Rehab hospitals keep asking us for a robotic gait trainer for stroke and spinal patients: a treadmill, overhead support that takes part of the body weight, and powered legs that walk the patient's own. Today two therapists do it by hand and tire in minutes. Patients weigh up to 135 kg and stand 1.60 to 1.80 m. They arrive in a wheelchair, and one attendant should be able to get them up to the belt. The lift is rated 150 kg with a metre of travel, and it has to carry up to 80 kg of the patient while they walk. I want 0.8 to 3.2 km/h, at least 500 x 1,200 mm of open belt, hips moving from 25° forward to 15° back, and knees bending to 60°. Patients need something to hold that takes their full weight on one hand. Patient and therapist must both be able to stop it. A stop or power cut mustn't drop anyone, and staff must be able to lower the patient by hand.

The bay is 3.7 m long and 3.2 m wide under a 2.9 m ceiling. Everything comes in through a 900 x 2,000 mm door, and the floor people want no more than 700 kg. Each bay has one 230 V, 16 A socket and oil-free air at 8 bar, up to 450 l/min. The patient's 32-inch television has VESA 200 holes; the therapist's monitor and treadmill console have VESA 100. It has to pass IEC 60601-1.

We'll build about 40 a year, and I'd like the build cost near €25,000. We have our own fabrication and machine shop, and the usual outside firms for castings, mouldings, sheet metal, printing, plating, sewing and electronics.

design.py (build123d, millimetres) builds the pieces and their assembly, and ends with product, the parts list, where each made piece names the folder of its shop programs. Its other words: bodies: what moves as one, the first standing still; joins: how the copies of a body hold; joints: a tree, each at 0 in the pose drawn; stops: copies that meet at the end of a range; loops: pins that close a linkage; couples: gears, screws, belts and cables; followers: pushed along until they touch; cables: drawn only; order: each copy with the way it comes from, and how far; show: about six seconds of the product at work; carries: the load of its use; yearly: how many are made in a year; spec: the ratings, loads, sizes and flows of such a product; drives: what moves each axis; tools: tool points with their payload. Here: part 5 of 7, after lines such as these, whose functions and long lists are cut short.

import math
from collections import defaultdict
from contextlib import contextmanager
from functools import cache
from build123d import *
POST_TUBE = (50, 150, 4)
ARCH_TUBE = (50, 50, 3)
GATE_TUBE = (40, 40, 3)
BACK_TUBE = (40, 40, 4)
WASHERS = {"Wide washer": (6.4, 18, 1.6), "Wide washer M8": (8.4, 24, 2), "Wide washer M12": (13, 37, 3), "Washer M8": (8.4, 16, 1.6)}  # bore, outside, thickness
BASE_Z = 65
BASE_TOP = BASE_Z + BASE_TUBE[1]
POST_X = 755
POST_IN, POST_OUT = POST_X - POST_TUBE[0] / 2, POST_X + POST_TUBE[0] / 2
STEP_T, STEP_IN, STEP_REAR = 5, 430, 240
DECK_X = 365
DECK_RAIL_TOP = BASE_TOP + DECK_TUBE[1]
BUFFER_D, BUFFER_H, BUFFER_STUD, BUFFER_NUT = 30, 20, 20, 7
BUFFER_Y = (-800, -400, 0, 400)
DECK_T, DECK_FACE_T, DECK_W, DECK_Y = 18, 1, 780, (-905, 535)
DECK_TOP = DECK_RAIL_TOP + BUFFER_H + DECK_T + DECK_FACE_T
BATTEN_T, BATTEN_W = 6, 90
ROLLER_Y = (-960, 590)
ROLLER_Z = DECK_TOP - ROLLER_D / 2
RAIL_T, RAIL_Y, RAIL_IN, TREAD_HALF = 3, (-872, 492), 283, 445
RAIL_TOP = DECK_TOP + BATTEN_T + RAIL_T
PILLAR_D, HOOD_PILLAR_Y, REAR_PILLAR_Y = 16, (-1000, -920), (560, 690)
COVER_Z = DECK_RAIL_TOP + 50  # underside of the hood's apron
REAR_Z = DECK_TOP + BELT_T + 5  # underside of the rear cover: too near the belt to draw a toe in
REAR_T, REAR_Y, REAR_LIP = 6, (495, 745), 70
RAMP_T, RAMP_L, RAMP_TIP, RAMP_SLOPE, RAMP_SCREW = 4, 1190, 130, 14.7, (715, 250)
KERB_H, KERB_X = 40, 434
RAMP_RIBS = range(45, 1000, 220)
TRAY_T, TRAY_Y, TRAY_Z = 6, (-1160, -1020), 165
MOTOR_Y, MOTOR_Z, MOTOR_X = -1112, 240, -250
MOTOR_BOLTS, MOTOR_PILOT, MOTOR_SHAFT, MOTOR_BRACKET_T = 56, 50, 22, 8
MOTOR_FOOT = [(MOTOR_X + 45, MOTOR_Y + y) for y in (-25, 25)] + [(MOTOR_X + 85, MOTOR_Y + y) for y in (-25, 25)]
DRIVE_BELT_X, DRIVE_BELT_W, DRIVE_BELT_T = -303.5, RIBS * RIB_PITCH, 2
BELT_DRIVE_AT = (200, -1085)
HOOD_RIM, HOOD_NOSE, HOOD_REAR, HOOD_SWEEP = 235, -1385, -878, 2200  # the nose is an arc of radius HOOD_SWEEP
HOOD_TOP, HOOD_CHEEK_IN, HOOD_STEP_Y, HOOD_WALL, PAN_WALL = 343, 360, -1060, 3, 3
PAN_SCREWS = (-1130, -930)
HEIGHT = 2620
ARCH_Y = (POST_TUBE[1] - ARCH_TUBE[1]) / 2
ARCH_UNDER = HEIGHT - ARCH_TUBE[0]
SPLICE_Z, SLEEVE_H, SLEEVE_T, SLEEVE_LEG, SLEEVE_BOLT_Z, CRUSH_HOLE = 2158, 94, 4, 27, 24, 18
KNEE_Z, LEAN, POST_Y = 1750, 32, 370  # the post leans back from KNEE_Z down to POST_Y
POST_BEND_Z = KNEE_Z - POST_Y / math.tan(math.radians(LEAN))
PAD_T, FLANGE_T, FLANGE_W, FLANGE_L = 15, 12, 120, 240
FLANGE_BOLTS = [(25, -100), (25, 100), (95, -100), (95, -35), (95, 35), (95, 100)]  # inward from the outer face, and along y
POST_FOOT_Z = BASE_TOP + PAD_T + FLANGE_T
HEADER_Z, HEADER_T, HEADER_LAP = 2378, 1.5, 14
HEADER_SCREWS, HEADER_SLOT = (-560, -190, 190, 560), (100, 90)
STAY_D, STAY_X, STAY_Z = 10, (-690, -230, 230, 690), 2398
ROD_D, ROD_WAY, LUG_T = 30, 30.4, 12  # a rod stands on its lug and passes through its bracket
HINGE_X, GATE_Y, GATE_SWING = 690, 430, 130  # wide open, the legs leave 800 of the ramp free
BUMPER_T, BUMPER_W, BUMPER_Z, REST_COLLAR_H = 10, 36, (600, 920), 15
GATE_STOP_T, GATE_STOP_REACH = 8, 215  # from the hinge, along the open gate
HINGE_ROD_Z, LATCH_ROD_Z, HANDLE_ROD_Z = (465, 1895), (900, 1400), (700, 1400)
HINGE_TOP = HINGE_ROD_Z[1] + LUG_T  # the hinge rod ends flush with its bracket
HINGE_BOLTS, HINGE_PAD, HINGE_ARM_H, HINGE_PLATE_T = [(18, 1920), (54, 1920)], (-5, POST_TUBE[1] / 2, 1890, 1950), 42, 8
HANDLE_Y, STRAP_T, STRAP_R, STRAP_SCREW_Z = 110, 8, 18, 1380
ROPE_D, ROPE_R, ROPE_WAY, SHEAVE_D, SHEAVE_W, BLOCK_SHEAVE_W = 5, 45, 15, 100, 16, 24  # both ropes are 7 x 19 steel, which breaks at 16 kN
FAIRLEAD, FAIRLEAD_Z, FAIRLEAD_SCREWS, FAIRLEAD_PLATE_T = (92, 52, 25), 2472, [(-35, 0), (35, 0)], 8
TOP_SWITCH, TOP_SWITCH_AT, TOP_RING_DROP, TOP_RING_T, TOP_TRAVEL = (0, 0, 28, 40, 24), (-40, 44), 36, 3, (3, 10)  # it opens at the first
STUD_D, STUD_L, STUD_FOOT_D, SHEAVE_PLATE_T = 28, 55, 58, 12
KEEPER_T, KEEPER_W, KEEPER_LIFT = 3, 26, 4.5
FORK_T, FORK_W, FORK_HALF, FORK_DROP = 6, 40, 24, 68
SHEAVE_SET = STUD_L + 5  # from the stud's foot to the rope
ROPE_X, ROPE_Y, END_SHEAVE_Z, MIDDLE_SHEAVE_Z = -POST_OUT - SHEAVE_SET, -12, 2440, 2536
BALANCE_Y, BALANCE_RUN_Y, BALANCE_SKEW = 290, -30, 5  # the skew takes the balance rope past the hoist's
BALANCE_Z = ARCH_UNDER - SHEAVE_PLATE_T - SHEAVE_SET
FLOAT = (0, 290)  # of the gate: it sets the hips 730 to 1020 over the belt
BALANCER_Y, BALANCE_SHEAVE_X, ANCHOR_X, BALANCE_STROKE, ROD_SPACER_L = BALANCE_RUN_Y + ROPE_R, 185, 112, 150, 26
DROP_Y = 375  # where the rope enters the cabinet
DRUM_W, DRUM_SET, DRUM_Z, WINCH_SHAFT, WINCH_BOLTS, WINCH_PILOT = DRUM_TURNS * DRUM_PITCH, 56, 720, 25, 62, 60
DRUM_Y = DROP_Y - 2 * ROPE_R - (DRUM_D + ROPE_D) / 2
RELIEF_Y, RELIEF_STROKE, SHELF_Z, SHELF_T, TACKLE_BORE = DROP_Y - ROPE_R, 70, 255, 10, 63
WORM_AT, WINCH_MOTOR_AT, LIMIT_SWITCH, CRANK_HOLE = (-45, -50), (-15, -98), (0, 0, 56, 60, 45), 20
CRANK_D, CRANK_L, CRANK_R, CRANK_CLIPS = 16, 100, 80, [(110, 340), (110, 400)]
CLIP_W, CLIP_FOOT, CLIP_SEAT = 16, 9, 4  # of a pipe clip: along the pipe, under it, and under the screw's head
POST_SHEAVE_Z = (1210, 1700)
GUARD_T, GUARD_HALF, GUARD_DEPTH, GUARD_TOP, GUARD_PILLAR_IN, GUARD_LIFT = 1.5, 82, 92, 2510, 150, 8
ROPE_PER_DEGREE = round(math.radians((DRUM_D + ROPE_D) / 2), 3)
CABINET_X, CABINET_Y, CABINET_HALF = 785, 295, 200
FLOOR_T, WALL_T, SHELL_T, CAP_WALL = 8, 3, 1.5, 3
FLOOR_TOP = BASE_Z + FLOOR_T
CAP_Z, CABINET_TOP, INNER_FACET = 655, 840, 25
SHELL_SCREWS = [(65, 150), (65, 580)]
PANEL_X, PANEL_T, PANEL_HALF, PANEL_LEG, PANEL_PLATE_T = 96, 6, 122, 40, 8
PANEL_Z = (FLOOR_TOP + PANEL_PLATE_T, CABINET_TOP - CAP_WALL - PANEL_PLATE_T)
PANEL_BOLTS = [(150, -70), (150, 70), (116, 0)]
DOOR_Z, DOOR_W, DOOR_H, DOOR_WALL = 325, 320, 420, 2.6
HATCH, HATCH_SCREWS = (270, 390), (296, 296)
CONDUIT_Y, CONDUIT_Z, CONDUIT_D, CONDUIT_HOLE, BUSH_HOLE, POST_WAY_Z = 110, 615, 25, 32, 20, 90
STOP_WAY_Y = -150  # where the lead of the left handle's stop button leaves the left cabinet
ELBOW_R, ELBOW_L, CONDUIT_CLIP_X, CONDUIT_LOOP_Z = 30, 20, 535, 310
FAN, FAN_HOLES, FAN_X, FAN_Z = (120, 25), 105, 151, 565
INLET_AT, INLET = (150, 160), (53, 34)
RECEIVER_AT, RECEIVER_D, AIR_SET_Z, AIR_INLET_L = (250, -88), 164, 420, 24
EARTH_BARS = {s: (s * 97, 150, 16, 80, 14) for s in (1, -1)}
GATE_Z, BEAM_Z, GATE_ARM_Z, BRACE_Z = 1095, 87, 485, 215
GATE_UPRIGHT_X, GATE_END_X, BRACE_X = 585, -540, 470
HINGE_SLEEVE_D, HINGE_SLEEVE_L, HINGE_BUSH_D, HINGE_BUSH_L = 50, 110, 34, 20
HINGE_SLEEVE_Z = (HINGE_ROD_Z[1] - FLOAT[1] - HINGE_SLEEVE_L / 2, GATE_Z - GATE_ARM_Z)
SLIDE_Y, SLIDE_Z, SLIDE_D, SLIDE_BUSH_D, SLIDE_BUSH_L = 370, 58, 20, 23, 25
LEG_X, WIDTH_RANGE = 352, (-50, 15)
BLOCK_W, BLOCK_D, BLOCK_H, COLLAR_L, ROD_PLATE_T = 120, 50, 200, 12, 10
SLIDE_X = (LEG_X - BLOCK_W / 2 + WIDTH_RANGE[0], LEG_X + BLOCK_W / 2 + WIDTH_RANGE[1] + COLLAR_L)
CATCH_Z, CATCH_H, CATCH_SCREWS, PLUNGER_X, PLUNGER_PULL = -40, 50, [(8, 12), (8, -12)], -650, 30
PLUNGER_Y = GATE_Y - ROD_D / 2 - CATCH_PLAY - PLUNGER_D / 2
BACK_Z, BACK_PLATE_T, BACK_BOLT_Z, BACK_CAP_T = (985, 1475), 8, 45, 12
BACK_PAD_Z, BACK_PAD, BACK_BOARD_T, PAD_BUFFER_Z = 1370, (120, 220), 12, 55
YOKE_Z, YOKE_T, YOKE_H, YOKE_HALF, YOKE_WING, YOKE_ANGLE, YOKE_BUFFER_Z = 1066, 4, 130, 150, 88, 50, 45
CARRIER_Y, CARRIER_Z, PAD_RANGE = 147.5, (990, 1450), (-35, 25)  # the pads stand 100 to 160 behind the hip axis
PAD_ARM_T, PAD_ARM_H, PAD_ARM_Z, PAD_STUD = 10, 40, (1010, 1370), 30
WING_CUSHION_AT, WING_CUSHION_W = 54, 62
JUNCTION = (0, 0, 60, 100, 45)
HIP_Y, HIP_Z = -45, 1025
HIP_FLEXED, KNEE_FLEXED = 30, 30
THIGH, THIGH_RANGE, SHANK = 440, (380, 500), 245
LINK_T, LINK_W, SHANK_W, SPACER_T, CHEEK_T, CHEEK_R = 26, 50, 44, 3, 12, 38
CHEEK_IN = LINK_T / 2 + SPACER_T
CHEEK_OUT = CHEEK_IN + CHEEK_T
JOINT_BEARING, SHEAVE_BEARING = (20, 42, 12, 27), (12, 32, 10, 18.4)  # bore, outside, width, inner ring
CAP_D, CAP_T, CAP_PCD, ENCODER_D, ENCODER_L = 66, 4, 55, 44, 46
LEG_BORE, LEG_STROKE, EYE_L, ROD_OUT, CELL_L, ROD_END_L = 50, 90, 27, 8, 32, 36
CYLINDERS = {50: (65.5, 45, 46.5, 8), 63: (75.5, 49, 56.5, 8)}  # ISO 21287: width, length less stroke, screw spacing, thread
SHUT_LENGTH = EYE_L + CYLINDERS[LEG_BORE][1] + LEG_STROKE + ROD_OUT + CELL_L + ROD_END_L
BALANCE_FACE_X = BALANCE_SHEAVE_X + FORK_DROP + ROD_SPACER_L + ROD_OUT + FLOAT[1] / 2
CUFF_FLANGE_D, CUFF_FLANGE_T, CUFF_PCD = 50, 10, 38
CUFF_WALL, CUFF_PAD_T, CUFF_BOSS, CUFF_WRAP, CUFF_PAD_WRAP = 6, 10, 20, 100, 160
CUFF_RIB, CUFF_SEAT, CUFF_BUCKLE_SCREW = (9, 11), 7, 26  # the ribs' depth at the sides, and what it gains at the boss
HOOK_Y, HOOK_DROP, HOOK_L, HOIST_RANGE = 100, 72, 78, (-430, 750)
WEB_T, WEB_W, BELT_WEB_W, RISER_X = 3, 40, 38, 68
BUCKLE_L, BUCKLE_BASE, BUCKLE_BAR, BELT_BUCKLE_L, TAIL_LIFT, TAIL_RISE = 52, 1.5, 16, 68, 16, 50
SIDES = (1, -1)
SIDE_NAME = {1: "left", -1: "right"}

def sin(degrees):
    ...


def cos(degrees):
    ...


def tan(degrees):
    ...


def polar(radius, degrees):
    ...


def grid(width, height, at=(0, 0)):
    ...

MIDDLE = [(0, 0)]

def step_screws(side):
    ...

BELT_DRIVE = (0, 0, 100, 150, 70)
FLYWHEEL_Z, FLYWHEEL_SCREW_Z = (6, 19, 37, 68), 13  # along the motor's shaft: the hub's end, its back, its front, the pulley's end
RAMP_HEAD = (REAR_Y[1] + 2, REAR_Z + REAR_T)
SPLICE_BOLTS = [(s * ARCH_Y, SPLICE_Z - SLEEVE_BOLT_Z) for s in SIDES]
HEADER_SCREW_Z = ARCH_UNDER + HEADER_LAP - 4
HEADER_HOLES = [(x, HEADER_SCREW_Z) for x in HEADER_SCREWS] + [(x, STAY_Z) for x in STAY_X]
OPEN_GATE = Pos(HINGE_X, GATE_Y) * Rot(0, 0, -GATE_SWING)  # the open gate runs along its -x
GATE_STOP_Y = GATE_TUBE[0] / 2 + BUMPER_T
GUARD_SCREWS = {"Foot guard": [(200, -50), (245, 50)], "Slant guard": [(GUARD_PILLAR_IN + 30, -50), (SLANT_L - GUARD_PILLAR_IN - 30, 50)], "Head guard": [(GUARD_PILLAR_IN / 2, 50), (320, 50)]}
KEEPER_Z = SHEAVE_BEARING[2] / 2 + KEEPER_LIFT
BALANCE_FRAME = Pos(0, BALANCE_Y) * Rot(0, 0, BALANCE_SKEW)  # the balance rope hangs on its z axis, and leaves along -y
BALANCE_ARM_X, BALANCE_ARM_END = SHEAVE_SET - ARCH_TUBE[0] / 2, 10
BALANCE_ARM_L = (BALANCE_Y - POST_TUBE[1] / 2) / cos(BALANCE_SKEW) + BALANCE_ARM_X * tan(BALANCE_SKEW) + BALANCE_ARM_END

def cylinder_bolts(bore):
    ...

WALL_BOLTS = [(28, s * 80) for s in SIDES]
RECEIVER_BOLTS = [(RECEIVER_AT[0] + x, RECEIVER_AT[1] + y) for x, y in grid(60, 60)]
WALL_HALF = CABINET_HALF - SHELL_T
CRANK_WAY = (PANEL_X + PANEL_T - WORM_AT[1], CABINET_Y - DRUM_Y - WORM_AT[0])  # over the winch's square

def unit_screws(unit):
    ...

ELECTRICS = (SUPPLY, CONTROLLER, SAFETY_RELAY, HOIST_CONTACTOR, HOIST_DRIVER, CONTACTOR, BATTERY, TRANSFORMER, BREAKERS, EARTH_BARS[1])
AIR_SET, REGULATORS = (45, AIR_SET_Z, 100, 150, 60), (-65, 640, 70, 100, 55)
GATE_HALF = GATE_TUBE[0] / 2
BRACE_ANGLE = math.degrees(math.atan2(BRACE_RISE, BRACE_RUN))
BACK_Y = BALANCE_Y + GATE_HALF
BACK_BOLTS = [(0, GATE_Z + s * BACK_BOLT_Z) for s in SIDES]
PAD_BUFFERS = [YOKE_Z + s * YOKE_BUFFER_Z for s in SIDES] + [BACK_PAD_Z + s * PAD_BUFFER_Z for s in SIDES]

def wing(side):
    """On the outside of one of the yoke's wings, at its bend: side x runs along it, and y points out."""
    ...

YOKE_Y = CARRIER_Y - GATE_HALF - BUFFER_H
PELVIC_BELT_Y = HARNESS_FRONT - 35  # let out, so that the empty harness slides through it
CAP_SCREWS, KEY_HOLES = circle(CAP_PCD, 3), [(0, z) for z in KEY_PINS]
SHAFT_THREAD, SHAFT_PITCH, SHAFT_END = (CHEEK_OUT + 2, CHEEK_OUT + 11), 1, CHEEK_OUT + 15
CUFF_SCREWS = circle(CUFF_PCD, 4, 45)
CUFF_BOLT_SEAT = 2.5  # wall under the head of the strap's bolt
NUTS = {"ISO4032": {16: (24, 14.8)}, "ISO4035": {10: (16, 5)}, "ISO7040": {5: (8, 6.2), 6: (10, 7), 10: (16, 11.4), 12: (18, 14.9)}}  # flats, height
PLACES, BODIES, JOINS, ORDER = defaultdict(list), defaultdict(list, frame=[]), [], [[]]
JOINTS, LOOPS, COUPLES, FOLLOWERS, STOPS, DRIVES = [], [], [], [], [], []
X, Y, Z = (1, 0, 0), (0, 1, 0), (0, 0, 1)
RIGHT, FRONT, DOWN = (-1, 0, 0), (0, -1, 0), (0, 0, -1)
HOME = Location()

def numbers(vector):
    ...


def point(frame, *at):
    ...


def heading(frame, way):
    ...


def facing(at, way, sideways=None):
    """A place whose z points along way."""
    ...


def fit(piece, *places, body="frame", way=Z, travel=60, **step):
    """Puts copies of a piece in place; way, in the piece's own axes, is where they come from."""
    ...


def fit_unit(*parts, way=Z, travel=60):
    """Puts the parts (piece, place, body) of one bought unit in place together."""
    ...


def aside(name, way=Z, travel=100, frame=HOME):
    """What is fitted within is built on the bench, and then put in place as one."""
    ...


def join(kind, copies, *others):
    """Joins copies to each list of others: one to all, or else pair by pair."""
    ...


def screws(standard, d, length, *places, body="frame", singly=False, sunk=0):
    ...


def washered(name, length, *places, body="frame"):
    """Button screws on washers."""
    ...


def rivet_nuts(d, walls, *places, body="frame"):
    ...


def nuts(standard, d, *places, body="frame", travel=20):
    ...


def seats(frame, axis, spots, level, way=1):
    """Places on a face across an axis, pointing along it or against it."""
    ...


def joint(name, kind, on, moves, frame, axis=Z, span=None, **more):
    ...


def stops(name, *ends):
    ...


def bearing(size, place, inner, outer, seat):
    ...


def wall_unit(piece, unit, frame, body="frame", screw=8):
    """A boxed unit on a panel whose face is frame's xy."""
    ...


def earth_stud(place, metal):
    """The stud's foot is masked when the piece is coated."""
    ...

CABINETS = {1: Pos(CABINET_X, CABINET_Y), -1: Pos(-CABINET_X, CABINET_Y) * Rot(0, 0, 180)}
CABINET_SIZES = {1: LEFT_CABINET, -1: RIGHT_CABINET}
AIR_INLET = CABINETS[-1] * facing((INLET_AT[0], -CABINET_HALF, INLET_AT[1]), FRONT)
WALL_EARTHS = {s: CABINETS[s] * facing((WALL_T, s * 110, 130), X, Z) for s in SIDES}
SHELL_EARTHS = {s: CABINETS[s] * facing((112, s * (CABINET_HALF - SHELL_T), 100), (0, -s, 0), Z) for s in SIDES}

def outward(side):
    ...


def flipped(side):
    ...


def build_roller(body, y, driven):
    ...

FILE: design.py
def build_treadmill():
    spots = [(s * DECK_X, y) for s in SIDES for y in BUFFER_Y]
    fit("Rubber buffer", *[Pos(*spot, DECK_RAIL_TOP) for spot in spots], travel=25)
    with aside("deck"):
        join("glue", fit("Deck", Pos(0, 0, DECK_RAIL_TOP + BUFFER_H)), fit("Deck face", Pos(0, 0, DECK_TOP - DECK_FACE_T)))
    front, front_tube, pulley = build_roller("front roller", ROLLER_Y[0], True)
    rear, rear_tube, _ = build_roller("rear roller", ROLLER_Y[1], False)
    running = fit("Running belt", Pos(0, ROLLER_Y[0], ROLLER_Z), in_place="threaded")
    mount = Pos(MOTOR_X, MOTOR_Y, MOTOR_Z)
    shaft = mount * facing((0, 0, 0), RIGHT, Z)
    with aside("belt motor", Z, 160):
        fit("Motor bracket", mount)
        motor = fit_unit(("Belt motor", shaft, "frame"), ("Belt motor shaft", shaft, "flywheel"), way=DOWN, travel=80)
        screws("ISO4762", 6, 20, *seats(shaft, "z", grid(MOTOR_BOLTS, MOTOR_BOLTS), MOTOR_BRACKET_T))
        wheel = fit("Flywheel", shaft, body="flywheel")
        screws("ISO4026", 5, 10, *seats(shaft, "y", [(0, FLYWHEEL_SCREW_Z)], MOTOR_SHAFT / 2 + 10), body="flywheel")
    washered("Washer M8", 16, *seats(HOME, "z", MOTOR_FOOT, TRAY_Z, -1))
    rise = math.degrees(math.atan2(ROLLER_Z - MOTOR_Z, ROLLER_Y[0] - MOTOR_Y))
    belt = fit("Drive belt", Pos(DRIVE_BELT_X, MOTOR_Y, MOTOR_Z) * Rot(rise, 0, 0), in_place="threaded")
    wall_unit("Belt drive", BELT_DRIVE, Pos(*BELT_DRIVE_AT, TRAY_Z + TRAY_T) * Rot(0, 0, 90))
    joint("belt", "hinge", "frame", "front roller", front, DOWN)
    joint("rear roller", "hinge", "frame", "rear roller", rear, DOWN)
    joint("belt motor", "hinge", "frame", "flywheel", shaft)
    COUPLES.append({"follows": "rear roller", "drive": "belt", "between": [rear_tube, front_tube], "belt": running[0]})
    COUPLES.append({"follows": "belt motor", "drive": "belt", "between": [wheel[0], pulley], "belt": belt[0]})
    DRIVES.append({"joint": "belt", "by": motor, "rated": 36, "peak": 45, "speed": 1440, "brake": False})
    fit("Hood pan", Pos(0, 0, HOOD_RIM) * flipped(-1), travel=90)
    washered("Wide washer", 20, *seats(HOME, "z", [(s * DECK_X, y) for s in SIDES for y in PAN_SCREWS], BASE_TOP - PAN_WALL, -1))
    for s in SIDES:
        fit(f"{SIDE_NAME[s].title()} step", HOME, path=[[0, 0, PAD_T + 1], [s * 380, 0, 0]])
        screws("ISO7380", 6, 20, *seats(HOME, "z", step_screws(s), BASE_TOP + STEP_T))
        fit("Batten", Pos(s * DECK_X, 0, DECK_TOP + BATTEN_T * (s < 0)) * flipped(s), way=(0, 0, s))
        fit(f"{SIDE_NAME[s].title()} side rail", HOME, travel=150)
    washered("Washer M8", 35, *seats(HOME, "z", spots, RAIL_TOP))
    fit("Hood", HOME, travel=120)
    washered("Wide washer", 12, *seats(HOME, "z", [(s * DECK_X, y) for s in SIDES for y in HOOD_PILLAR_Y], COVER_Z + HOOD_WALL))
    cover = fit("Rear cover", HOME, travel=160)
    rivet_nuts(6, cover, *[facing((s * TREAD_HALF, *RAMP_SCREW), (s, 0, 0)) for s in SIDES])
    screws("ISO7380", 6, 16, *seats(HOME, "z", [(s * DECK_X, y) for s in SIDES for y in REAR_PILLAR_Y], REAR_Z + REAR_T))
    with aside("ramp", Y):
        ramp, slope = fit("Ramp", HOME), Pos(0, *RAMP_HEAD) * Rot(-RAMP_SLOPE, 0, 0)
        join("weld", fit("Ramp rib", *[slope * Pos(0, run, -RAMP_T - GATE_HALF) for run in RAMP_RIBS], way=DOWN), ramp)
        join("weld", fit("Ramp kerb", *[slope * Pos(s * KERB_X, 0, 0) for s in SIDES]), ramp)
    for s in SIDES:
        screws("ISO7380", 6, 20, *seats(HOME, "x", [RAMP_SCREW], s * (TREAD_HALF + RAMP_T), s))


def sheave(name, place, on="frame", piece="Sheave", bearings=1):
    inward = place * flipped(-1)
    with aside(name, Z, 12, place):
        wheel = fit(piece, inward, body=name)
        for k in range(bearings):
            bearing(6201, inward * Pos(0, 0, (k - bearings / 2) * SHEAVE_BEARING[2]), on, name, wheel)
    joint(name, "hinge", on, name, place)


def stud(place, on, piece="Sheave stud", travel=8):
    join("weld", fit(piece, place * Pos(0, 0, -SHEAVE_SET), travel=travel), on)


def stud_sheave(name, at, outward, wrap, way=Z, travel=12):
    """wrap points into the rope's arc, where the keeper stands."""
    place = facing(at, outward, wrap)
    sheave(name, place)
    ORDER[-1][-1].update({"path": [numbers(Vector(heading(place, Z)) * 4), numbers(Vector(way) * travel)]} if way != Z else {})
    fit("Keeper spacer", place * Pos(0, 0, SHEAVE_BEARING[2] / 2), travel=10)
    fit("Rope keeper", place, way=Z if way == Z else X, travel=22)
    screws("ISO4762", 12, 35, place * Pos(0, 0, KEEPER_Z + KEEPER_T))


def sheave_block(name, seat, body, screw):
    """A fork with its sheave, screwed onto a cylinder's rod."""
    hub, r = seat * Pos(0, 0, FORK_DROP), dict(body=body)
    fit("Sheave fork", hub, **r)
    screws("ISO4762", 10, screw, seat * Pos(0, 0, FORK_T), **r)
    with aside(f"{name} and keepers", Z, 80, hub):
        sheave(name, hub * facing((0, 0, 0), X), body, "Block sheave", 2)
        fit("Fork spacer", *[hub * facing((s * SHEAVE_BEARING[2], 0, 0), (s, 0, 0), Y) for s in SIDES], travel=10, **r)
        for s in SIDES:
            fit("Block keeper", hub * facing((0, 0, 0), (s, 0, 0), Y), travel=20, **r)
    screws("ISO4762", 12, 65, hub * facing((-FORK_HALF, 0, 0), RIGHT), **r)
    nuts("ISO7040", 12, hub * facing((FORK_HALF, 0, 0), X), **r)


def crush_sleeves(x, spots, tube):
    for y, z in spots:
        join("weld", fit("Crush sleeve", facing((x, y, z), (x, 0, 0))), tube)


UPPER_SHEAVE, LOWER_SHEAVE = (ROPE_X, ROPE_Y + ROPE_R, POST_SHEAVE_Z[1]), (ROPE_X, DROP_Y - ROPE_R, POST_SHEAVE_Z[0])
MIDDLE_SHEAVE, END_SHEAVE = (-ROPE_R, ROPE_Y, MIDDLE_SHEAVE_Z), (ROPE_X + ROPE_R, ROPE_Y, END_SHEAVE_Z)
TURNING_SHEAVE = ((BALANCE_Y - BALANCER_Y) * tan(BALANCE_SKEW) + ROPE_R / cos(BALANCE_SKEW), BALANCER_Y, BALANCE_Z)
ARM_SHEAVE = point(BALANCE_FRAME, 0, -ROPE_R, BALANCE_Z - ROPE_R)
GUIDE = Pos(0, ROPE_Y, FAIRLEAD_Z)
TOP_SWITCH_PLACE = GUIDE * facing((*TOP_SWITCH_AT, 0), DOWN, Y)
GUARD_PLACES = {
    name: facing((-POST_OUT - GUARD_DEPTH, y, z), RIGHT, (0, -sin(lean), cos(lean)))
    for name, y, z, lean in (("Foot guard", POST_Y, CABINET_TOP + GUARD_LIFT, 0), ("Slant guard", POST_Y, POST_BEND_Z, LEAN), ("Head guard", 0, KNEE_Z, 0))
}


def build_post(s):
    base = Pos(s * POST_OUT, POST_Y, BASE_TOP + PAD_T) * outward(-s)
    with aside(f"{SIDE_NAME[s]} post"):
        flange_plate = fit("Post flange", base)
        foot = join("weld", fit("Post foot", Pos(s * POST_X, POST_Y, POST_FOOT_Z)), flange_plate)
        slant = join("weld", fit("Post slant", Pos(s * POST_X, POST_Y, POST_BEND_Z) * Rot(LEAN, 0, 0)), foot)
        head = join("weld", fit("Post head", Pos(s * POST_X, 0, KNEE_Z)), slant)
        level = HINGE_ROD_Z[0] - LUG_T if s > 0 else LATCH_ROD_Z[0]
        join("weld", fit("Rod lug", Pos(s * HINGE_X, GATE_Y, level) * flipped(s), way=RIGHT), foot)
        handle_lug = join("weld", fit("Handle lug", Pos(s * POST_X, HANDLE_Y, HANDLE_ROD_Z[0] - LUG_T), way=FRONT), foot)
        join("weld", fit("Handle shoe", Pos(s * POST_X, HANDLE_Y, HANDLE_ROD_Z[0]) * outward(s)), handle_lug)
        crush_sleeves(s * POST_X, SPLICE_BOLTS + HINGE_BOLTS, head)
        join("weld", fit("Rod strap", Pos(s * POST_X, 0, 0), way=FRONT), slant)
        if s > 0:
            stop = join("weld", fit("Gate stop", OPEN_GATE * Pos(0, GATE_STOP_Y, 0), way=RIGHT), foot)
            join("snap", fit("Cable bush", facing((POST_X, POST_Y - POST_TUBE[1] / 2, POST_FOOT_Z + POST_WAY_Z), Y), way=DOWN, travel=15), foot)
            join("glue", fit("Gate bumper", OPEN_GATE * Pos(-GATE_STOP_REACH, GATE_STOP_Y - BUMPER_T, 0), way=FRONT, travel=20), stop)
        else:
            join("weld", fit("Latch bracket", Pos(-HINGE_X, GATE_Y, LATCH_ROD_Z[1]), way=X), slant)
            stud(facing(UPPER_SHEAVE, RIGHT), slant, "Post stud")
            stud(facing(LOWER_SHEAVE, RIGHT), slant, "Post stud")
            for (name, place), tube in zip(GUARD_PLACES.items(), (foot, slant, head)):
                join("weld", fit("Guard pillar", *seats(place, "z", GUARD_SCREWS[name], -GUARD_DEPTH), travel=20), tube)
            stud_sheave("upper post sheave", UPPER_SHEAVE, RIGHT, (0, *polar(-1, LEAN / 2)))
            stud_sheave("lower post sheave", LOWER_SHEAVE, RIGHT, (0, *polar(1, LEAN / 2)))
    screws("ISO4762", 12, 25, *seats(base, "z", FLANGE_BOLTS, FLANGE_T), singly=True)


def guard_rope():
    for name, place in GUARD_PLACES.items():
        fit(name, place, travel=100)
        screws("ISO7380", 6, 12, *seats(place, "z", GUARD_SCREWS[name], 0))


def build_arch():
    upright = lambda x, _, z: facing((x, ARCH_Y - ARCH_TUBE[1] / 2, z), FRONT, X)
    level = HEIGHT - ARCH_TUBE[0] / 2
    with aside("arch"):
        rear = fit("Arch tube", Pos(0, ARCH_Y, SPLICE_Z) * outward(-1))
        spacers = join("weld", fit("Arch spacer", *[Pos(s * x, 0, z) for s in SIDES for x, z in ((POST_X, HEADER_Z - 40), (250, level))], way=FRONT), rear)
        middle = join("weld", fit("Middle sheave plate", upright(*MIDDLE_SHEAVE), way=FRONT), rear)
        stud(facing(MIDDLE_SHEAVE, FRONT), middle, travel=STUD_L)
        join("weld", fit("Guide plate", GUIDE, way=DOWN, travel=20), middle)  # welded in front, and behind only between the top switch's threads
        end = join("weld", fit("End sheave plate", upright(*END_SHEAVE), way=RIGHT), rear)
        stud(facing(END_SHEAVE, FRONT), end, travel=STUD_L)
        beam = BALANCE_FRAME * facing((BALANCE_ARM_X, BALANCE_ARM_END - BALANCE_ARM_L, level), Y, DOWN)
        arm = join("weld", fit("Balance arm", beam), rear)
        spacers += join("weld", fit("Arch spacer", Pos(beam.position.X, 0, level), way=FRONT), rear)
        hub, inward = facing(ARM_SHEAVE, heading(BALANCE_FRAME, X), heading(BALANCE_FRAME, Y)), heading(BALANCE_FRAME, RIGHT)
        stud(facing(ARM_SHEAVE, inward), join("weld", fit("Arm sheave plate", hub * Pos(0, 0, SHEAVE_SET)), arm))
        front = join("weld", fit("Arch tube", Pos(0, -ARCH_Y, SPLICE_Z), way=FRONT), spacers)
        turning = join("weld", fit("Turning sheave plate", Pos(TURNING_SHEAVE[0] + 10, 0, ARCH_UNDER - SHEAVE_PLATE_T), way=DOWN, travel=30), rear, front)
        stud(facing(TURNING_SHEAVE, DOWN), turning)
        face = facing((BALANCE_FACE_X, BALANCER_Y, BALANCE_Z), RIGHT, FRONT)
        join("weld", fit("Balancer bracket", face, way=FRONT), front, rear)
        join("weld", fit("Rope anchor", facing((ANCHOR_X, BALANCER_Y + ROPE_R, BALANCE_Z), X, Y), way=FRONT), rear)
        for tube, y in ((rear, ARCH_Y), (front, -ARCH_Y)):
            for s in SIDES:
                crush_sleeves(s * POST_X, [(y, SPLICE_Z + SLEEVE_BOLT_Z)], tube)
        join("press", fit("Beam plug", beam * Pos(0, 0, BALANCE_ARM_L), travel=20), arm)
        stud_sheave("turning sheave", TURNING_SHEAVE, DOWN, (-1, -1, 0), FRONT, 150)
        stud_sheave("middle sheave", MIDDLE_SHEAVE, FRONT, (3, 0, 1), RIGHT, 110)
        stud_sheave("end sheave", END_SHEAVE, FRONT, (-1, 0, 1), RIGHT, 110)
        stud_sheave("arm sheave", ARM_SHEAVE, inward, heading(BALANCE_FRAME, (0, 1, 1)))
        fit("Rope guide", GUIDE, way=DOWN, travel=12)
        screws("ISO4762", 6, 35, *seats(GUIDE, "z", FAIRLEAD_SCREWS, -FAIRLEAD[2], -1))
        fit_unit(("Top switch", TOP_SWITCH_PLACE, "frame"), ("Top switch ring", TOP_SWITCH_PLACE, "top switch"), travel=30)
        screws("ISO4762", 5, 8, *seats(TOP_SWITCH_PLACE, "z", unit_screws(TOP_SWITCH), 2))
        tip = face * Pos(0, 0, ROD_OUT + FLOAT[1] / 2)
        with aside("balancer", DOWN, 150):
            cylinder = fit_unit(("Balancer barrel", face * Rot(0, 0, 180), "frame"), ("Balancer rod", tip, "balancer rod"))
            fit("Rod spacer", tip, body="balancer rod")
            sheave_block("balancer sheave", tip * Pos(0, 0, ROD_SPACER_L) * Rot(0, 0, 90), "balancer rod", 45)
        screws("ISO4762", 8, 25, *seats(face, "z", cylinder_bolts(TACKLE_BORE), SHEAVE_PLATE_T))
        for piece, turn, tube in (("Header front", 1, front), ("Header back", -1, rear)):
            rivet_nuts(4, tube, *seats(outward(turn), "y", [(x, HEADER_SCREW_Z) for x in HEADER_SCREWS], -POST_TUBE[1] / 2, -1))
            fit(piece, outward(turn), way=DOWN, travel=220)
            if turn > 0:
                fit("Header stay", *seats(HOME, "y", [(x, STAY_Z) for x in STAY_X], -POST_TUBE[1] / 2), travel=20)
            screws("ISO7380", 4, 10, *seats(outward(turn), "y", HEADER_HOLES, -POST_TUBE[1] / 2 - HEADER_T, -1))
    joint("balancer", "slide", "frame", "balancer rod", tip, DOWN, [FLOAT[1] / 2 - BALANCE_STROKE, FLOAT[1] / 2])  # the last 5 slacken the rope, to unhook it
    joint("top switch", "slide", "frame", "top switch", TOP_SWITCH_PLACE * Pos(0, 0, TOP_SWITCH[4]), DOWN, [0, TOP_TRAVEL[1]])
    for s in SIDES:
        splice = Pos(s * POST_X, 0, SPLICE_Z) * outward(s)
        fit("Sleeve half", *[splice * outward(way) * Pos(POST_TUBE[0] / 2, 0, 0) for way in SIDES], way=X, travel=30)
        screws("ISO4762", 10, 75, *seats(splice, "x", grid(2 * ARCH_Y, 2 * SLEEVE_BOLT_Z), POST_TUBE[0] / 2 + SLEEVE_T))
        nuts("ISO7040", 10, *seats(splice, "x", grid(2 * ARCH_Y, 2 * SLEEVE_BOLT_Z), -POST_TUBE[0] / 2 - SLEEVE_T, -1))
    return cylinder

def fit_weight_support(cabinet, panel):
    """The winch and the relief cylinder with its moving sheave, on the right cabinet's panel."""
    face = Pos(ROPE_X, RELIEF_Y, SHELF_Z)
    join("weld", fit("Cylinder shelf", face, way=X), panel)
    tip = face * Pos(0, 0, ROD_OUT + RELIEF_STROKE / 2)
    cylinder = fit_unit(("Relief barrel", face, "frame"), ("Relief rod", tip, "relief rod"), way=DOWN, travel=70)
    screws("ISO4762", 8, 25, *seats(face, "z", cylinder_bolts(TACKLE_BORE), SHELF_T))
    with aside("sheave block", Z, 20):
        fit("Rope load cell", tip, body="relief rod")
        sheave_block("relief sheave", tip * Pos(0, 0, CELL_L), "relief rod", 20)
    joint("relief", "slide", "frame", "relief rod", tip, DOWN, [-RELIEF_STROKE / 2, RELIEF_STROKE / 2])
    # 2040 N on the moving sheave, at 7 bar, is 104 kg on the rope, over 140 mm at the harness. For lifting, and at any stop, the rod lock shuts: it holds 3 kN on the rope.
    DRIVES.append({"joint": "relief", "by": cylinder, "rated": 1870, "peak": 2040, "speed": 300, "brake": True})
    axle = cabinet * facing((PANEL_X + PANEL_T, CABINET_Y - DRUM_Y, DRUM_Z), RIGHT, FRONT)
    winch = fit_unit(("Winch motor", axle, "frame"), ("Winch shaft", axle, "drum"), way=DOWN, travel=95)
    screws("ISO4762", 8, 20, *seats(axle, "z", grid(WINCH_BOLTS, WINCH_BOLTS), PANEL_T))
    wall_unit("Limit switch", LIMIT_SWITCH, axle * facing((0, 0, -90), DOWN, Y))
    middle = axle * Pos(0, 0, DRUM_SET)
    with aside("drum", Z, 65, middle):
        drum = fit("Rope drum", middle, body="drum")
        join("weld", fit("Drum flange", *[middle * flipped(s) * Pos(0, 0, DRUM_W / 2) for s in SIDES], body="drum", travel=10), drum)
    screws("ISO4026", 8, 16, *seats(middle, "y", MIDDLE, WINCH_SHAFT / 2 + 16), body="drum", sunk=15)
    joint("winch", "hinge", "frame", "drum", middle, DOWN, [round(end / ROPE_PER_DEGREE) for end in HOIST_RANGE])
    return winch, drum[0]


def build_cabinet(s):
    cabinet, name = CABINETS[s], SIDE_NAME[s].title()
    wall = fit("Cabinet wall", cabinet)
    join("snap", fit("Conduit elbow" if s > 0 else "Conduit bush", cabinet * facing((0, -s * CONDUIT_Y, CONDUIT_Z), X, DOWN), way=DOWN, travel=15), wall)
    if s > 0:
        way_out = cabinet * facing((0, STOP_WAY_Y, CONDUIT_Z), RIGHT)
        fit("Handle bush", way_out, travel=12)
        nuts("ISO4035", 10, way_out * Pos(0, 0, -WALL_T) * flipped(-1))
    rivet_nuts(5, wall, *[seat for way in SIDES for seat in seats(cabinet, "y", SHELL_SCREWS, way * WALL_HALF, way)])
    earth_stud(WALL_EARTHS[s], wall)
    screws("ISO7380", 8, 12, *seats(cabinet, "z", WALL_BOLTS, FLOOR_TOP + WALL_T))
    face, winch = cabinet * facing((PANEL_X + PANEL_T, 0, 0), X, Y), None
    with aside(f"{SIDE_NAME[s]} panel", X, 250, cabinet):
        panel = fit("Electrics panel" if s > 0 else "Winch panel", cabinet)
        join("weld", fit("Panel plate", cabinet * Pos(0, 0, FLOOR_TOP), way=DOWN) + fit("Panel plate", cabinet * Pos(0, 0, PANEL_Z[1])), panel)
        if s > 0:
            for piece, unit in zip(("Power supply", "Controller", "Safety relay", "Hoist contactor", "Hoist driver", "Contactor", "Battery", "Transformer", "Breakers", "Earth bar"), ELECTRICS):
                wall_unit(piece, unit, face)
        else:
            winch = fit_weight_support(cabinet, panel)
            wall_unit("Air set", AIR_SET, face)
            wall_unit("Pressure regulators", REGULATORS, face)
            wall_unit("Earth bar", EARTH_BARS[s], face)
    screws("ISO4762", 8, 16, *seats(cabinet, "z", PANEL_BOLTS, BASE_Z, -1))
    if s < 0:
        fit("Air receiver", cabinet * Pos(*RECEIVER_AT, FLOOR_TOP), way=X, travel=200)
        screws("ISO4762", 8, 20, *seats(cabinet, "z", RECEIVER_BOLTS, BASE_Z, -1))
    width = CABINET_SIZES[s][0]
    hatch = cabinet * facing((width, 0, DOOR_Z), X, Y)
    with aside(f"{SIDE_NAME[s]} shell", X, width, cabinet):
        shell = fit(f"{name} cabinet shell", cabinet)
        earth_stud(SHELL_EARTHS[s], shell)
        join("weld", fit("Weld nut", *seats(hatch, "z", grid(*HATCH_SCREWS), -SHELL_T, -1), travel=8), shell)
        vent = cabinet * facing((FAN_X, s * (CABINET_HALF - SHELL_T), FAN_Z), (0, -s, 0), X)
        fit("Fan", vent, travel=20)
        screws("TAPPING", 5.5, 13, *seats(vent, "z", grid(FAN_HOLES, FAN_HOLES), -SHELL_T, -1))
        if s < 0:
            fit("Air inlet", AIR_INLET, travel=30)
            fit("Switch nut", AIR_INLET * Pos(0, 0, -SHELL_T) * flipped(-1), travel=26)
            holders = [cabinet * facing((x, -CABINET_HALF, z), FRONT, X) for x, z in CRANK_CLIPS]
            clips = fit("Crank clip", *holders, travel=10)
            screws("TAPPING", 4.2, 13, *[place * Pos(0, 0, CLIP_SEAT) for place in holders])
    for way in SIDES:
        screws("ISO7380", 5, 12, *seats(cabinet, "y", SHELL_SCREWS, way * CABINET_HALF, way))
    fit("Side panel", hatch, travel=20)  # it comes off for the breakers, the air set and the drain
    fit("Hatch screw", *seats(hatch, "z", grid(*HATCH_SCREWS), DOOR_WALL), travel=14)
    cap = fit(f"{name} cabinet cap", cabinet, travel=190)
    if s > 0:
        join("snap", fit("Mains inlet", cabinet * facing((INLET_AT[0], CABINET_HALF, INLET_AT[1]), Y, X), travel=40), shell)
    else:
        washered("Wide washer M8", 16, *seats(cabinet, "z", PANEL_BOLTS, CABINET_TOP))
        join("snap", fit("Crank plug", cabinet * facing((*CRANK_WAY, CABINET_TOP), DOWN), way=DOWN, travel=15), cap)
        join("clamp", fit("Hand crank", holders[1] * facing((0, CLIP_W / 2, CLIP_FOOT + CRANK_D / 2), Y, X), travel=CRANK_L + 5), clips)
    return winch


CONDUIT_CLIP = facing((CONDUIT_CLIP_X, GATE_Y - GATE_HALF, GATE_Z - GATE_ARM_Z), FRONT, (sin(BRACE_ANGLE), 0, cos(BRACE_ANGLE)))


def hang_gate(balancer):
    gate, g = Pos(0, GATE_Y, GATE_Z), dict(body="gate")
    seat, foot = facing((PLUNGER_X, PLUNGER_Y, GATE_Z + CATCH_Z), X), Pos(HINGE_X, GATE_Y, HINGE_ROD_Z[0])
    with aside("gate", Y, 200):
        upright = fit("Gate upright", gate * Pos(GATE_UPRIGHT_X, 0, 0), **g)
        beams = join("weld", fit("Gate beam", *[gate * Pos(0, 0, s * BEAM_Z) for s in SIDES], way=Y, **g), upright)
        arms = join("weld", fit("Gate arm", *[gate * Pos(HINGE_X, 0, s * GATE_ARM_Z) for s in SIDES], way=Y, **g), upright)
        middle = join("weld", fit("Gate middle", gate, way=Y, **g), beams)
        end = join("weld", fit("Gate end", gate * Pos(GATE_END_X, 0, 0), way=Y, **g), beams)
        halves = [gate, gate * Rot(180, 0, 0)]
        stubs = join("weld", fit("Gate stub", *halves, **g), beams)
        join("weld", fit("Gate brace", *[half * Pos(GATE_HALF, 0, BRACE_Z) * Rot(0, -BRACE_ANGLE, 0) for half in halves], way=Y, **g), stubs, arms)
        hubs = [Pos(HINGE_X, GATE_Y, z) for z in HINGE_SLEEVE_Z]
        sleeves = join("weld", fit("Hinge sleeve", *hubs, way=X, **g), arms)
        levels = {"Rod plate": SLIDE_X[0] - ROD_PLATE_T / 2, "Outer rod plate": SLIDE_X[1] + ROD_PLATE_T / 2}
        plates = [fit(piece, Pos(s * x - ROD_PLATE_T / 2, SLIDE_Y, GATE_Z), way=FRONT, **g)[0] for s in SIDES for piece, x in levels.items()]
        join("weld", plates, beams[:1], beams[1:])
        arm = join("weld", fit("Back arm", Pos(0, 0, GATE_Z), way=FRONT, **g), middle)
        join("weld", fit("Back arm plate", Pos(0, BACK_Y, GATE_Z), way=FRONT, **g), arm)
        join("press", fit("Hinge bush", *[hub * flipped(s) * Pos(0, 0, HINGE_SLEEVE_L / 2 - HINGE_BUSH_L) for hub in hubs for s in SIDES], travel=25, **g), sleeves)
        join("press", fit("Gate plug", *[half * Pos(0, 0, BRACE_Z + 25) for half in halves], travel=20, **g), stubs)
        join("press", fit("Gate plug", *[half * Pos(GATE_END_X, 0, BEAM_Z + GATE_HALF) for half in halves], travel=20, **g), end)
        catch = gate * Pos(0, 0, CATCH_Z)
        with aside("catch", RIGHT, 60):
            jaw = fit("Gate catch", catch * Pos(-HINGE_X, 0, 0), **g)
            join("glue", fit("Catch liner", catch * Pos(-HINGE_X, 0, 0), way=FRONT, **g), jaw)
            latch = fit_unit(("Latch body", seat, "gate"), ("Latch pin", seat, "latch"), travel=60)
        screws("ISO4762", 8, 20, *seats(catch, "x", CATCH_SCREWS, GATE_END_X - GATE_HALF + GATE_TUBE[2]), sunk=GATE_TUBE[0], **g)
        fit("Gate sensor", catch * facing((-HINGE_X, 30, 0), Y), travel=20, **g)
        rivet_nuts(5, middle, *seats(gate, "y", unit_screws(JUNCTION), GATE_HALF), **g)
        wall_unit("Junction box", JUNCTION, gate * facing((0, GATE_HALF, 0), Y, RIGHT), screw=12, **g)
        rivet_nuts(5, arms[1:], CONDUIT_CLIP, **g)
        fit("Conduit clip", CONDUIT_CLIP, travel=10, **g)
        screws("ISO7380", 5, 12, CONDUIT_CLIP * Pos(0, 0, CLIP_SEAT), **g)
        rod = fit("Hinge rod", foot, way=DOWN, travel=HINGE_ROD_Z[1] - HINGE_SLEEVE_Z[1] + 80)  # slid in while the gate lies on the bench
        rest = fit("Rest sleeve", foot * Pos(0, 0, REST_COLLAR_H), body="rest", way=DOWN, travel=100)
        collar = fit("Rest collar", foot, body="rest", way=DOWN, travel=20)
        join("rests", rest, collar)
    rod_screw(HINGE_X, HINGE_ROD_Z[0])
    with aside("hinge bracket", Z, 20):
        join("weld", fit("Hinge arm", Pos(POST_IN - LUG_T, 0, 0)), fit("Hinge bracket", Pos(HINGE_X, GATE_Y, HINGE_ROD_Z[1]), way=RIGHT))
    fit("Hinge plate", Pos(POST_OUT, 0, 0), way=X, travel=10)
    screws("ISO4762", 10, 70, *seats(HOME, "x", HINGE_BOLTS, POST_OUT + HINGE_PLATE_T))
    tie = Pos(HINGE_X, GATE_Y, HINGE_TOP)
    fit("Wide washer M12", tie, travel=20)
    screws("ISO4762", 12, 25, tie * Pos(0, 0, WASHERS["Wide washer M12"][2]))
    fit("Latch rod", Pos(-HINGE_X, GATE_Y, LATCH_ROD_Z[0]), travel=LATCH_ROD_Z[1] - LATCH_ROD_Z[0] + 20)
    rod_screw(-HINGE_X, LATCH_ROD_Z[0])
    joint("latch", "slide", "gate", "latch", seat, Z, [0, PLUNGER_PULL], holds_by=latch)
    freed = {"latch": PLUNGER_PULL, "winch": round(HOIST_RANGE[0] / ROPE_PER_DEGREE)}
    joint("gate", "turn-slide", "frame", "gate", Pos(HINGE_X, GATE_Y, GATE_Z), Z, {"slide": list(FLOAT), "turn": [-GATE_SWING, 0]}, after=freed)
    stops("gate.turn", (-GATE_SWING, arms[1], "Gate bumper-1"))
    gate_open = {**freed, "gate.turn": -90}
    joint("rest height", "slide", "frame", "rest", foot, Z, list(FLOAT), holds_by=[collar[0], rod[0]], after={**gate_open, "gate.slide": FLOAT[1]})
    stops("rest height", (FLOAT[0], collar[0], "Rod lug-1"), (FLOAT[1], rest[0], sleeves[1]))
    stops("gate.slide", (FLOAT[0], sleeves[1], rest[0]), (FLOAT[1], sleeves[0], "Hinge bracket-1"))
    COUPLES.append({"follows": "balancer", "drive": "gate.slide", "ratio": 0.5, "cable": True})
    # 1750 N on the moving sheave is 875 N on the rope; without air the cylinder's rod lock holds 3 kN there
    DRIVES.append({"joint": "gate.slide", "by": balancer, "rated": 850, "peak": 875, "speed": 300, "brake": True})
    post = Pos(0, BALANCE_Y, 0)
    with aside("back post", FRONT):
        tube = join("weld", fit("Back post", post, **g), fit("Back post cap", post * Pos(0, 0, BACK_Z[1]), **g))
        rivet_nuts(8, tube, *seats(post, "x", [(0, z) for z in PAD_ARM_Z], GATE_HALF), **g)
        join("press", fit("Back post plug", facing((0, BALANCE_Y, BACK_Z[0]), DOWN, X), travel=20, **g), tube)
        fit("Eye bolt", post * Pos(0, 0, BACK_Z[1] + BACK_CAP_T), travel=20, **g)
    screws("ISO4762", 8, 12, *seats(post, "y", BACK_BOLTS, GATE_HALF - BACK_TUBE[2], -1), sunk=BACK_TUBE[1], **g)
    fit_pads(tube, gate_open)
    return plates


def buckle_at(piece, place, body):
    """A buckle on the level strap whose inner face lies in the xz plane of a place, facing -y."""
    return fit(piece, place * facing((0, BUCKLE_BASE, 0), FRONT, X), body=body, travel=20)


def fit_pads(post, gate_open):
    """The back pad and the pelvic yoke, on a carrier that slides on the back post; it is set while the gate stands open."""
    p, carrier, front = dict(body="pads"), Pos(0, CARRIER_Y, 0), Pos(0, YOKE_Y, 0)
    seat = front * Pos(0, 0, YOKE_Z)
    with aside("pads", X, 40):
        tube = fit("Pad carrier", carrier, **p)
        arms = join("weld", fit("Pad arm", *[Pos(GATE_HALF, 0, z) for z in PAD_ARM_Z], way=X, **p), tube)
        rivet_nuts(8, tube, *seats(carrier, "y", [(0, z) for z in PAD_BUFFERS], -GATE_HALF, -1), **p)
        join("press", fit("Back post plug", *[facing((0, CARRIER_Y, z), way, X) for z, way in zip(CARRIER_Z, (DOWN, Z))], travel=20, **p), tube)
        fit("Rubber buffer", *seats(carrier, "y", [(0, z) for z in PAD_BUFFERS], -GATE_HALF, -1), travel=25, **p)
        yoke = fit("Pelvic yoke", seat, way=FRONT, **p)  # the buffers let the pelvis shift and turn
        washered("Washer M8", 12, *seats(front, "y", [(0, z) for z in PAD_BUFFERS[:2]], -YOKE_T, -1), **p)
        join("glue", fit("Sacral cushion", seat * Pos(0, -YOKE_T, 0), way=FRONT, travel=20, **p), yoke)
        buckle = buckle_at("Buckle", Pos(0, PELVIC_BELT_Y, YOKE_Z), "pads")
        for s, piece in zip(SIDES, ("Pelvic belt", "Pelvic buckle strap")):
            bolt = seat * wing(s) * Pos(s * WING_CUSHION_AT, 0, 0)
            join("clamp", buckle, fit(piece, seat, in_place="threaded", **p))
            strap_bolt(bolt * facing((0, 0, 0), Y), YOKE_T, 20, "pads")
            join("glue", fit("Pelvic cushion", bolt * Pos(0, -YOKE_T, 0), way=FRONT, travel=20, **p), yoke)
        board = fit("Back board", front * Pos(0, 0, BACK_PAD_Z), way=FRONT, **p)
        washered("Wide washer M8", 20, *seats(front, "y", [(0, z) for z in PAD_BUFFERS[2:]], -BACK_BOARD_T, -1), **p)
        join("glue", fit("Back cushion", front * Pos(0, -BACK_BOARD_T, BACK_PAD_Z), way=FRONT, **p), board)
    clamps = seats(HOME, "x", [(BALANCE_Y, z) for z in PAD_ARM_Z], GATE_HALF + PAD_ARM_T)
    fit("Wide washer M8", *clamps, body="gate", travel=80)
    knobs = fit("Pad knob", *[place * Pos(0, 0, WASHERS["Wide washer M8"][2]) for place in clamps], body="gate", travel=80)
    joint("pad depth", "slide", "gate", "pads", Pos(GATE_HALF, BALANCE_Y, PAD_ARM_Z[0]), Y, list(PAD_RANGE), holds_by=[arms[0], post[0]], after=gate_open)
    stops("pad depth", *[(end, arms[0], knobs[0]) for end in PAD_RANGE])


def strap_bolt(place, wall, length, body, way_in=None):
    """Bolts a strap onto a wall whose outside lies at the place; the head is inside, and way_in leads there."""
    screws("ISO7380", 6, length, place * Pos(0, 0, -wall) * flipped(-1), body=body)
    ORDER[-1][-1].update({"path": [numbers(Vector(heading(place, DOWN)) * 30), numbers(way_in)]} if way_in else {})
    fit("Wide washer", place * Pos(0, 0, WEB_T), body=body, travel=16)
    nuts("ISO7040", 6, place * Pos(0, 0, WEB_T + WASHERS["Wide washer"][2]), body=body)


def rod_screw(x, z):
    screws("ISO4762", 10, 30, facing((x, GATE_Y, z - LUG_T), DOWN))


def sideways(frame, x, way, at=(0, 0)):
    """A place on a leg, x from its middle plane, pointing along way."""
    return frame * facing((x, *at), (way, 0, 0), (0, way, 0))


def clipped_pin(piece, frame, at, half, s, body):
    """A pin that goes in from the patient's side; returns what puts its clip on."""
    pin = fit(piece, sideways(frame, -s * half, -s, at), body=body, travel=2 * half + 6)
    return pin, lambda: fit("Pin clip", sideways(frame, s * (half + 0.3), s, at), body=body, way=FRONT, travel=15)


def cylinder_place(fixed, eye, moving, crank):
    """The frame of a leg cylinder, z from its rear eye to the crank pin and its ports turned clear, and how far its rod stands out."""
    a, b = Vector(point(fixed, 0, *eye)), Vector(point(moving, 0, *crank))
    return facing(a, b - a, X if abs((b - a).normalized().Z) < 0.2 else RIGHT), (b - a).length - SHUT_LENGTH


def fit_cylinder(name, fixed, eye, moving, crank, on, link, s, way):
    line, out = cylinder_place(fixed, eye, moving, crank)
    face = line * Pos(0, 0, EYE_L + CYLINDERS[LEG_BORE][1] + LEG_STROKE)
    tip = face * Pos(0, 0, ROD_OUT + out)
    with aside(f"{name} cylinder", way, 60, moving):
        cylinder = fit_unit(("Leg cylinder barrel", face, f"{name} barrel"), ("Leg cylinder rod", tip, f"{name} rod"))
        fit("Load cell", tip, body=f"{name} rod", travel=20)
        with aside(f"{name} rod end", Z, 20, tip):
            fit("Rod end", tip * Pos(0, 0, CELL_L + ROD_END_L), body=f"{name} rod")
            nuts("ISO4035", 10, tip * Pos(0, 0, CELL_L + NUTS["ISO4035"][10][1]) * flipped(-1) * Rot(0, 0, 90), body=f"{name} rod")
    clipped_pin("Crank pin", moving, crank, LINK_T / 2, s, link)[1]()
    joint(f"{name} barrel", "hinge", on, f"{name} barrel", line, X)
    joint(f"{name} rod", "slide", f"{name} barrel", f"{name} rod", tip, Z, [round(-out, 2), round(LEG_STROKE - out, 2)])
    LOOPS.append({"between": [f"{name} rod", link], "at": point(moving, 0, *crank), "axis": list(X)})
    return cylinder


@contextmanager
def leg_joint(name, frame, s, fixed, moving, cheeks, buffered, pins):
    """Closes the two cheeks on a link; what is fitted within goes between them."""
    def cheek(way, piece):
        with aside(f"{name} {'outer' if way == s else 'inner'} cheek", (way, 0, 0), 40):
            plate = fit(piece, frame * Pos(CHEEK_IN if way > 0 else -CHEEK_OUT, 0, 0), body=fixed)
            return bearing(6004, sideways(frame, way * CHEEK_IN, way), moving, fixed, plate)

    fit("Joint spacer", sideways(frame, -s * LINK_T / 2, -s), body=moving, travel=10)
    inner = cheek(-s, cheeks[0])
    shaft = join("press", fit("Joint shaft", sideways(frame, 0, s), body=moving, way=DOWN, travel=75), inner)  # the lock nut clamps the link on it
    fit("Joint spacer", sideways(frame, s * LINK_T / 2, s), body=moving, travel=40)
    clips = [clipped_pin("Cheek pin", frame, at, CHEEK_OUT, s, fixed)[1] for at in (*buffered, *pins)]
    fit("Stop bush", *[sideways(frame, 0, s, at) for at in buffered], body=fixed)
    yield
    join("press", shaft, cheek(s, cheeks[1]))
    fit("Lock nut", sideways(frame, s * CHEEK_OUT, s), body=moving, travel=20)
    for clip in clips:
        clip()
    join("glue", fit("Encoder magnet", sideways(frame, s * SHAFT_END, s), body=moving, travel=10), shaft)
    for way, piece in ((-s, "Bearing cap"), (s, "Encoder")):
        place = sideways(frame, way * CHEEK_OUT, way)
        fit(piece, place, body=fixed, travel=25)
        screws("ISO4762", 4, 12, *seats(place, "z", CAP_SCREWS, CAP_T), body=fixed)


def fit_cuff(name, kind, cuff, mount, frame, s, body, travel):
    reach, radius, _ = cuff
    middle = frame * Pos(-s * reach, 0, 0) * flipped(s)
    front = middle * facing((0, -radius - CUFF_SEAT, 0), FRONT, X)
    with aside(name, (-s, 0, 0), travel):
        shell = fit(f"{kind} cuff", middle, body=body)
        rod = fit(f"{kind} cuff rod", sideways(frame, -s * LINK_T / 2, -s), body=body, way=DOWN, travel=26)
        screws("ISO4762", 5, mount[1] + CUFF_FLANGE_T, *seats(middle, "x", CUFF_SCREWS, radius + CUFF_BOSS - sum(mount), -1), body=body, sunk=10)
        buckle = fit("Cuff buckle", front, body=body, travel=15)
        screws("TAPPING", 4.2, 13, *seats(front, "z", [(0, way * CUFF_BUCKLE_SCREW) for way in SIDES], 3), body=body)
        join("clamp", buckle, fit(f"{kind} cuff strap", middle, body=body, in_place="threaded"))
        strap_bolt(middle * facing((0, radius, 0), Y), CUFF_BOLT_SEAT, 16, body, Vector(heading(middle, Z)) * 60)
        join("glue", fit(f"{kind} cuff pad", middle, body=body, travel=80), shell)
    return rod[0]


def leg_frames(s):
    hip = Pos(s * LEG_X, HIP_Y, HIP_Z)
    thigh = hip * Rot(-HIP_FLEXED, 0, 0)
    knee = thigh * Pos(0, 0, -THIGH)
    return hip, thigh, knee, knee * Rot(KNEE_FLEXED, 0, 0)
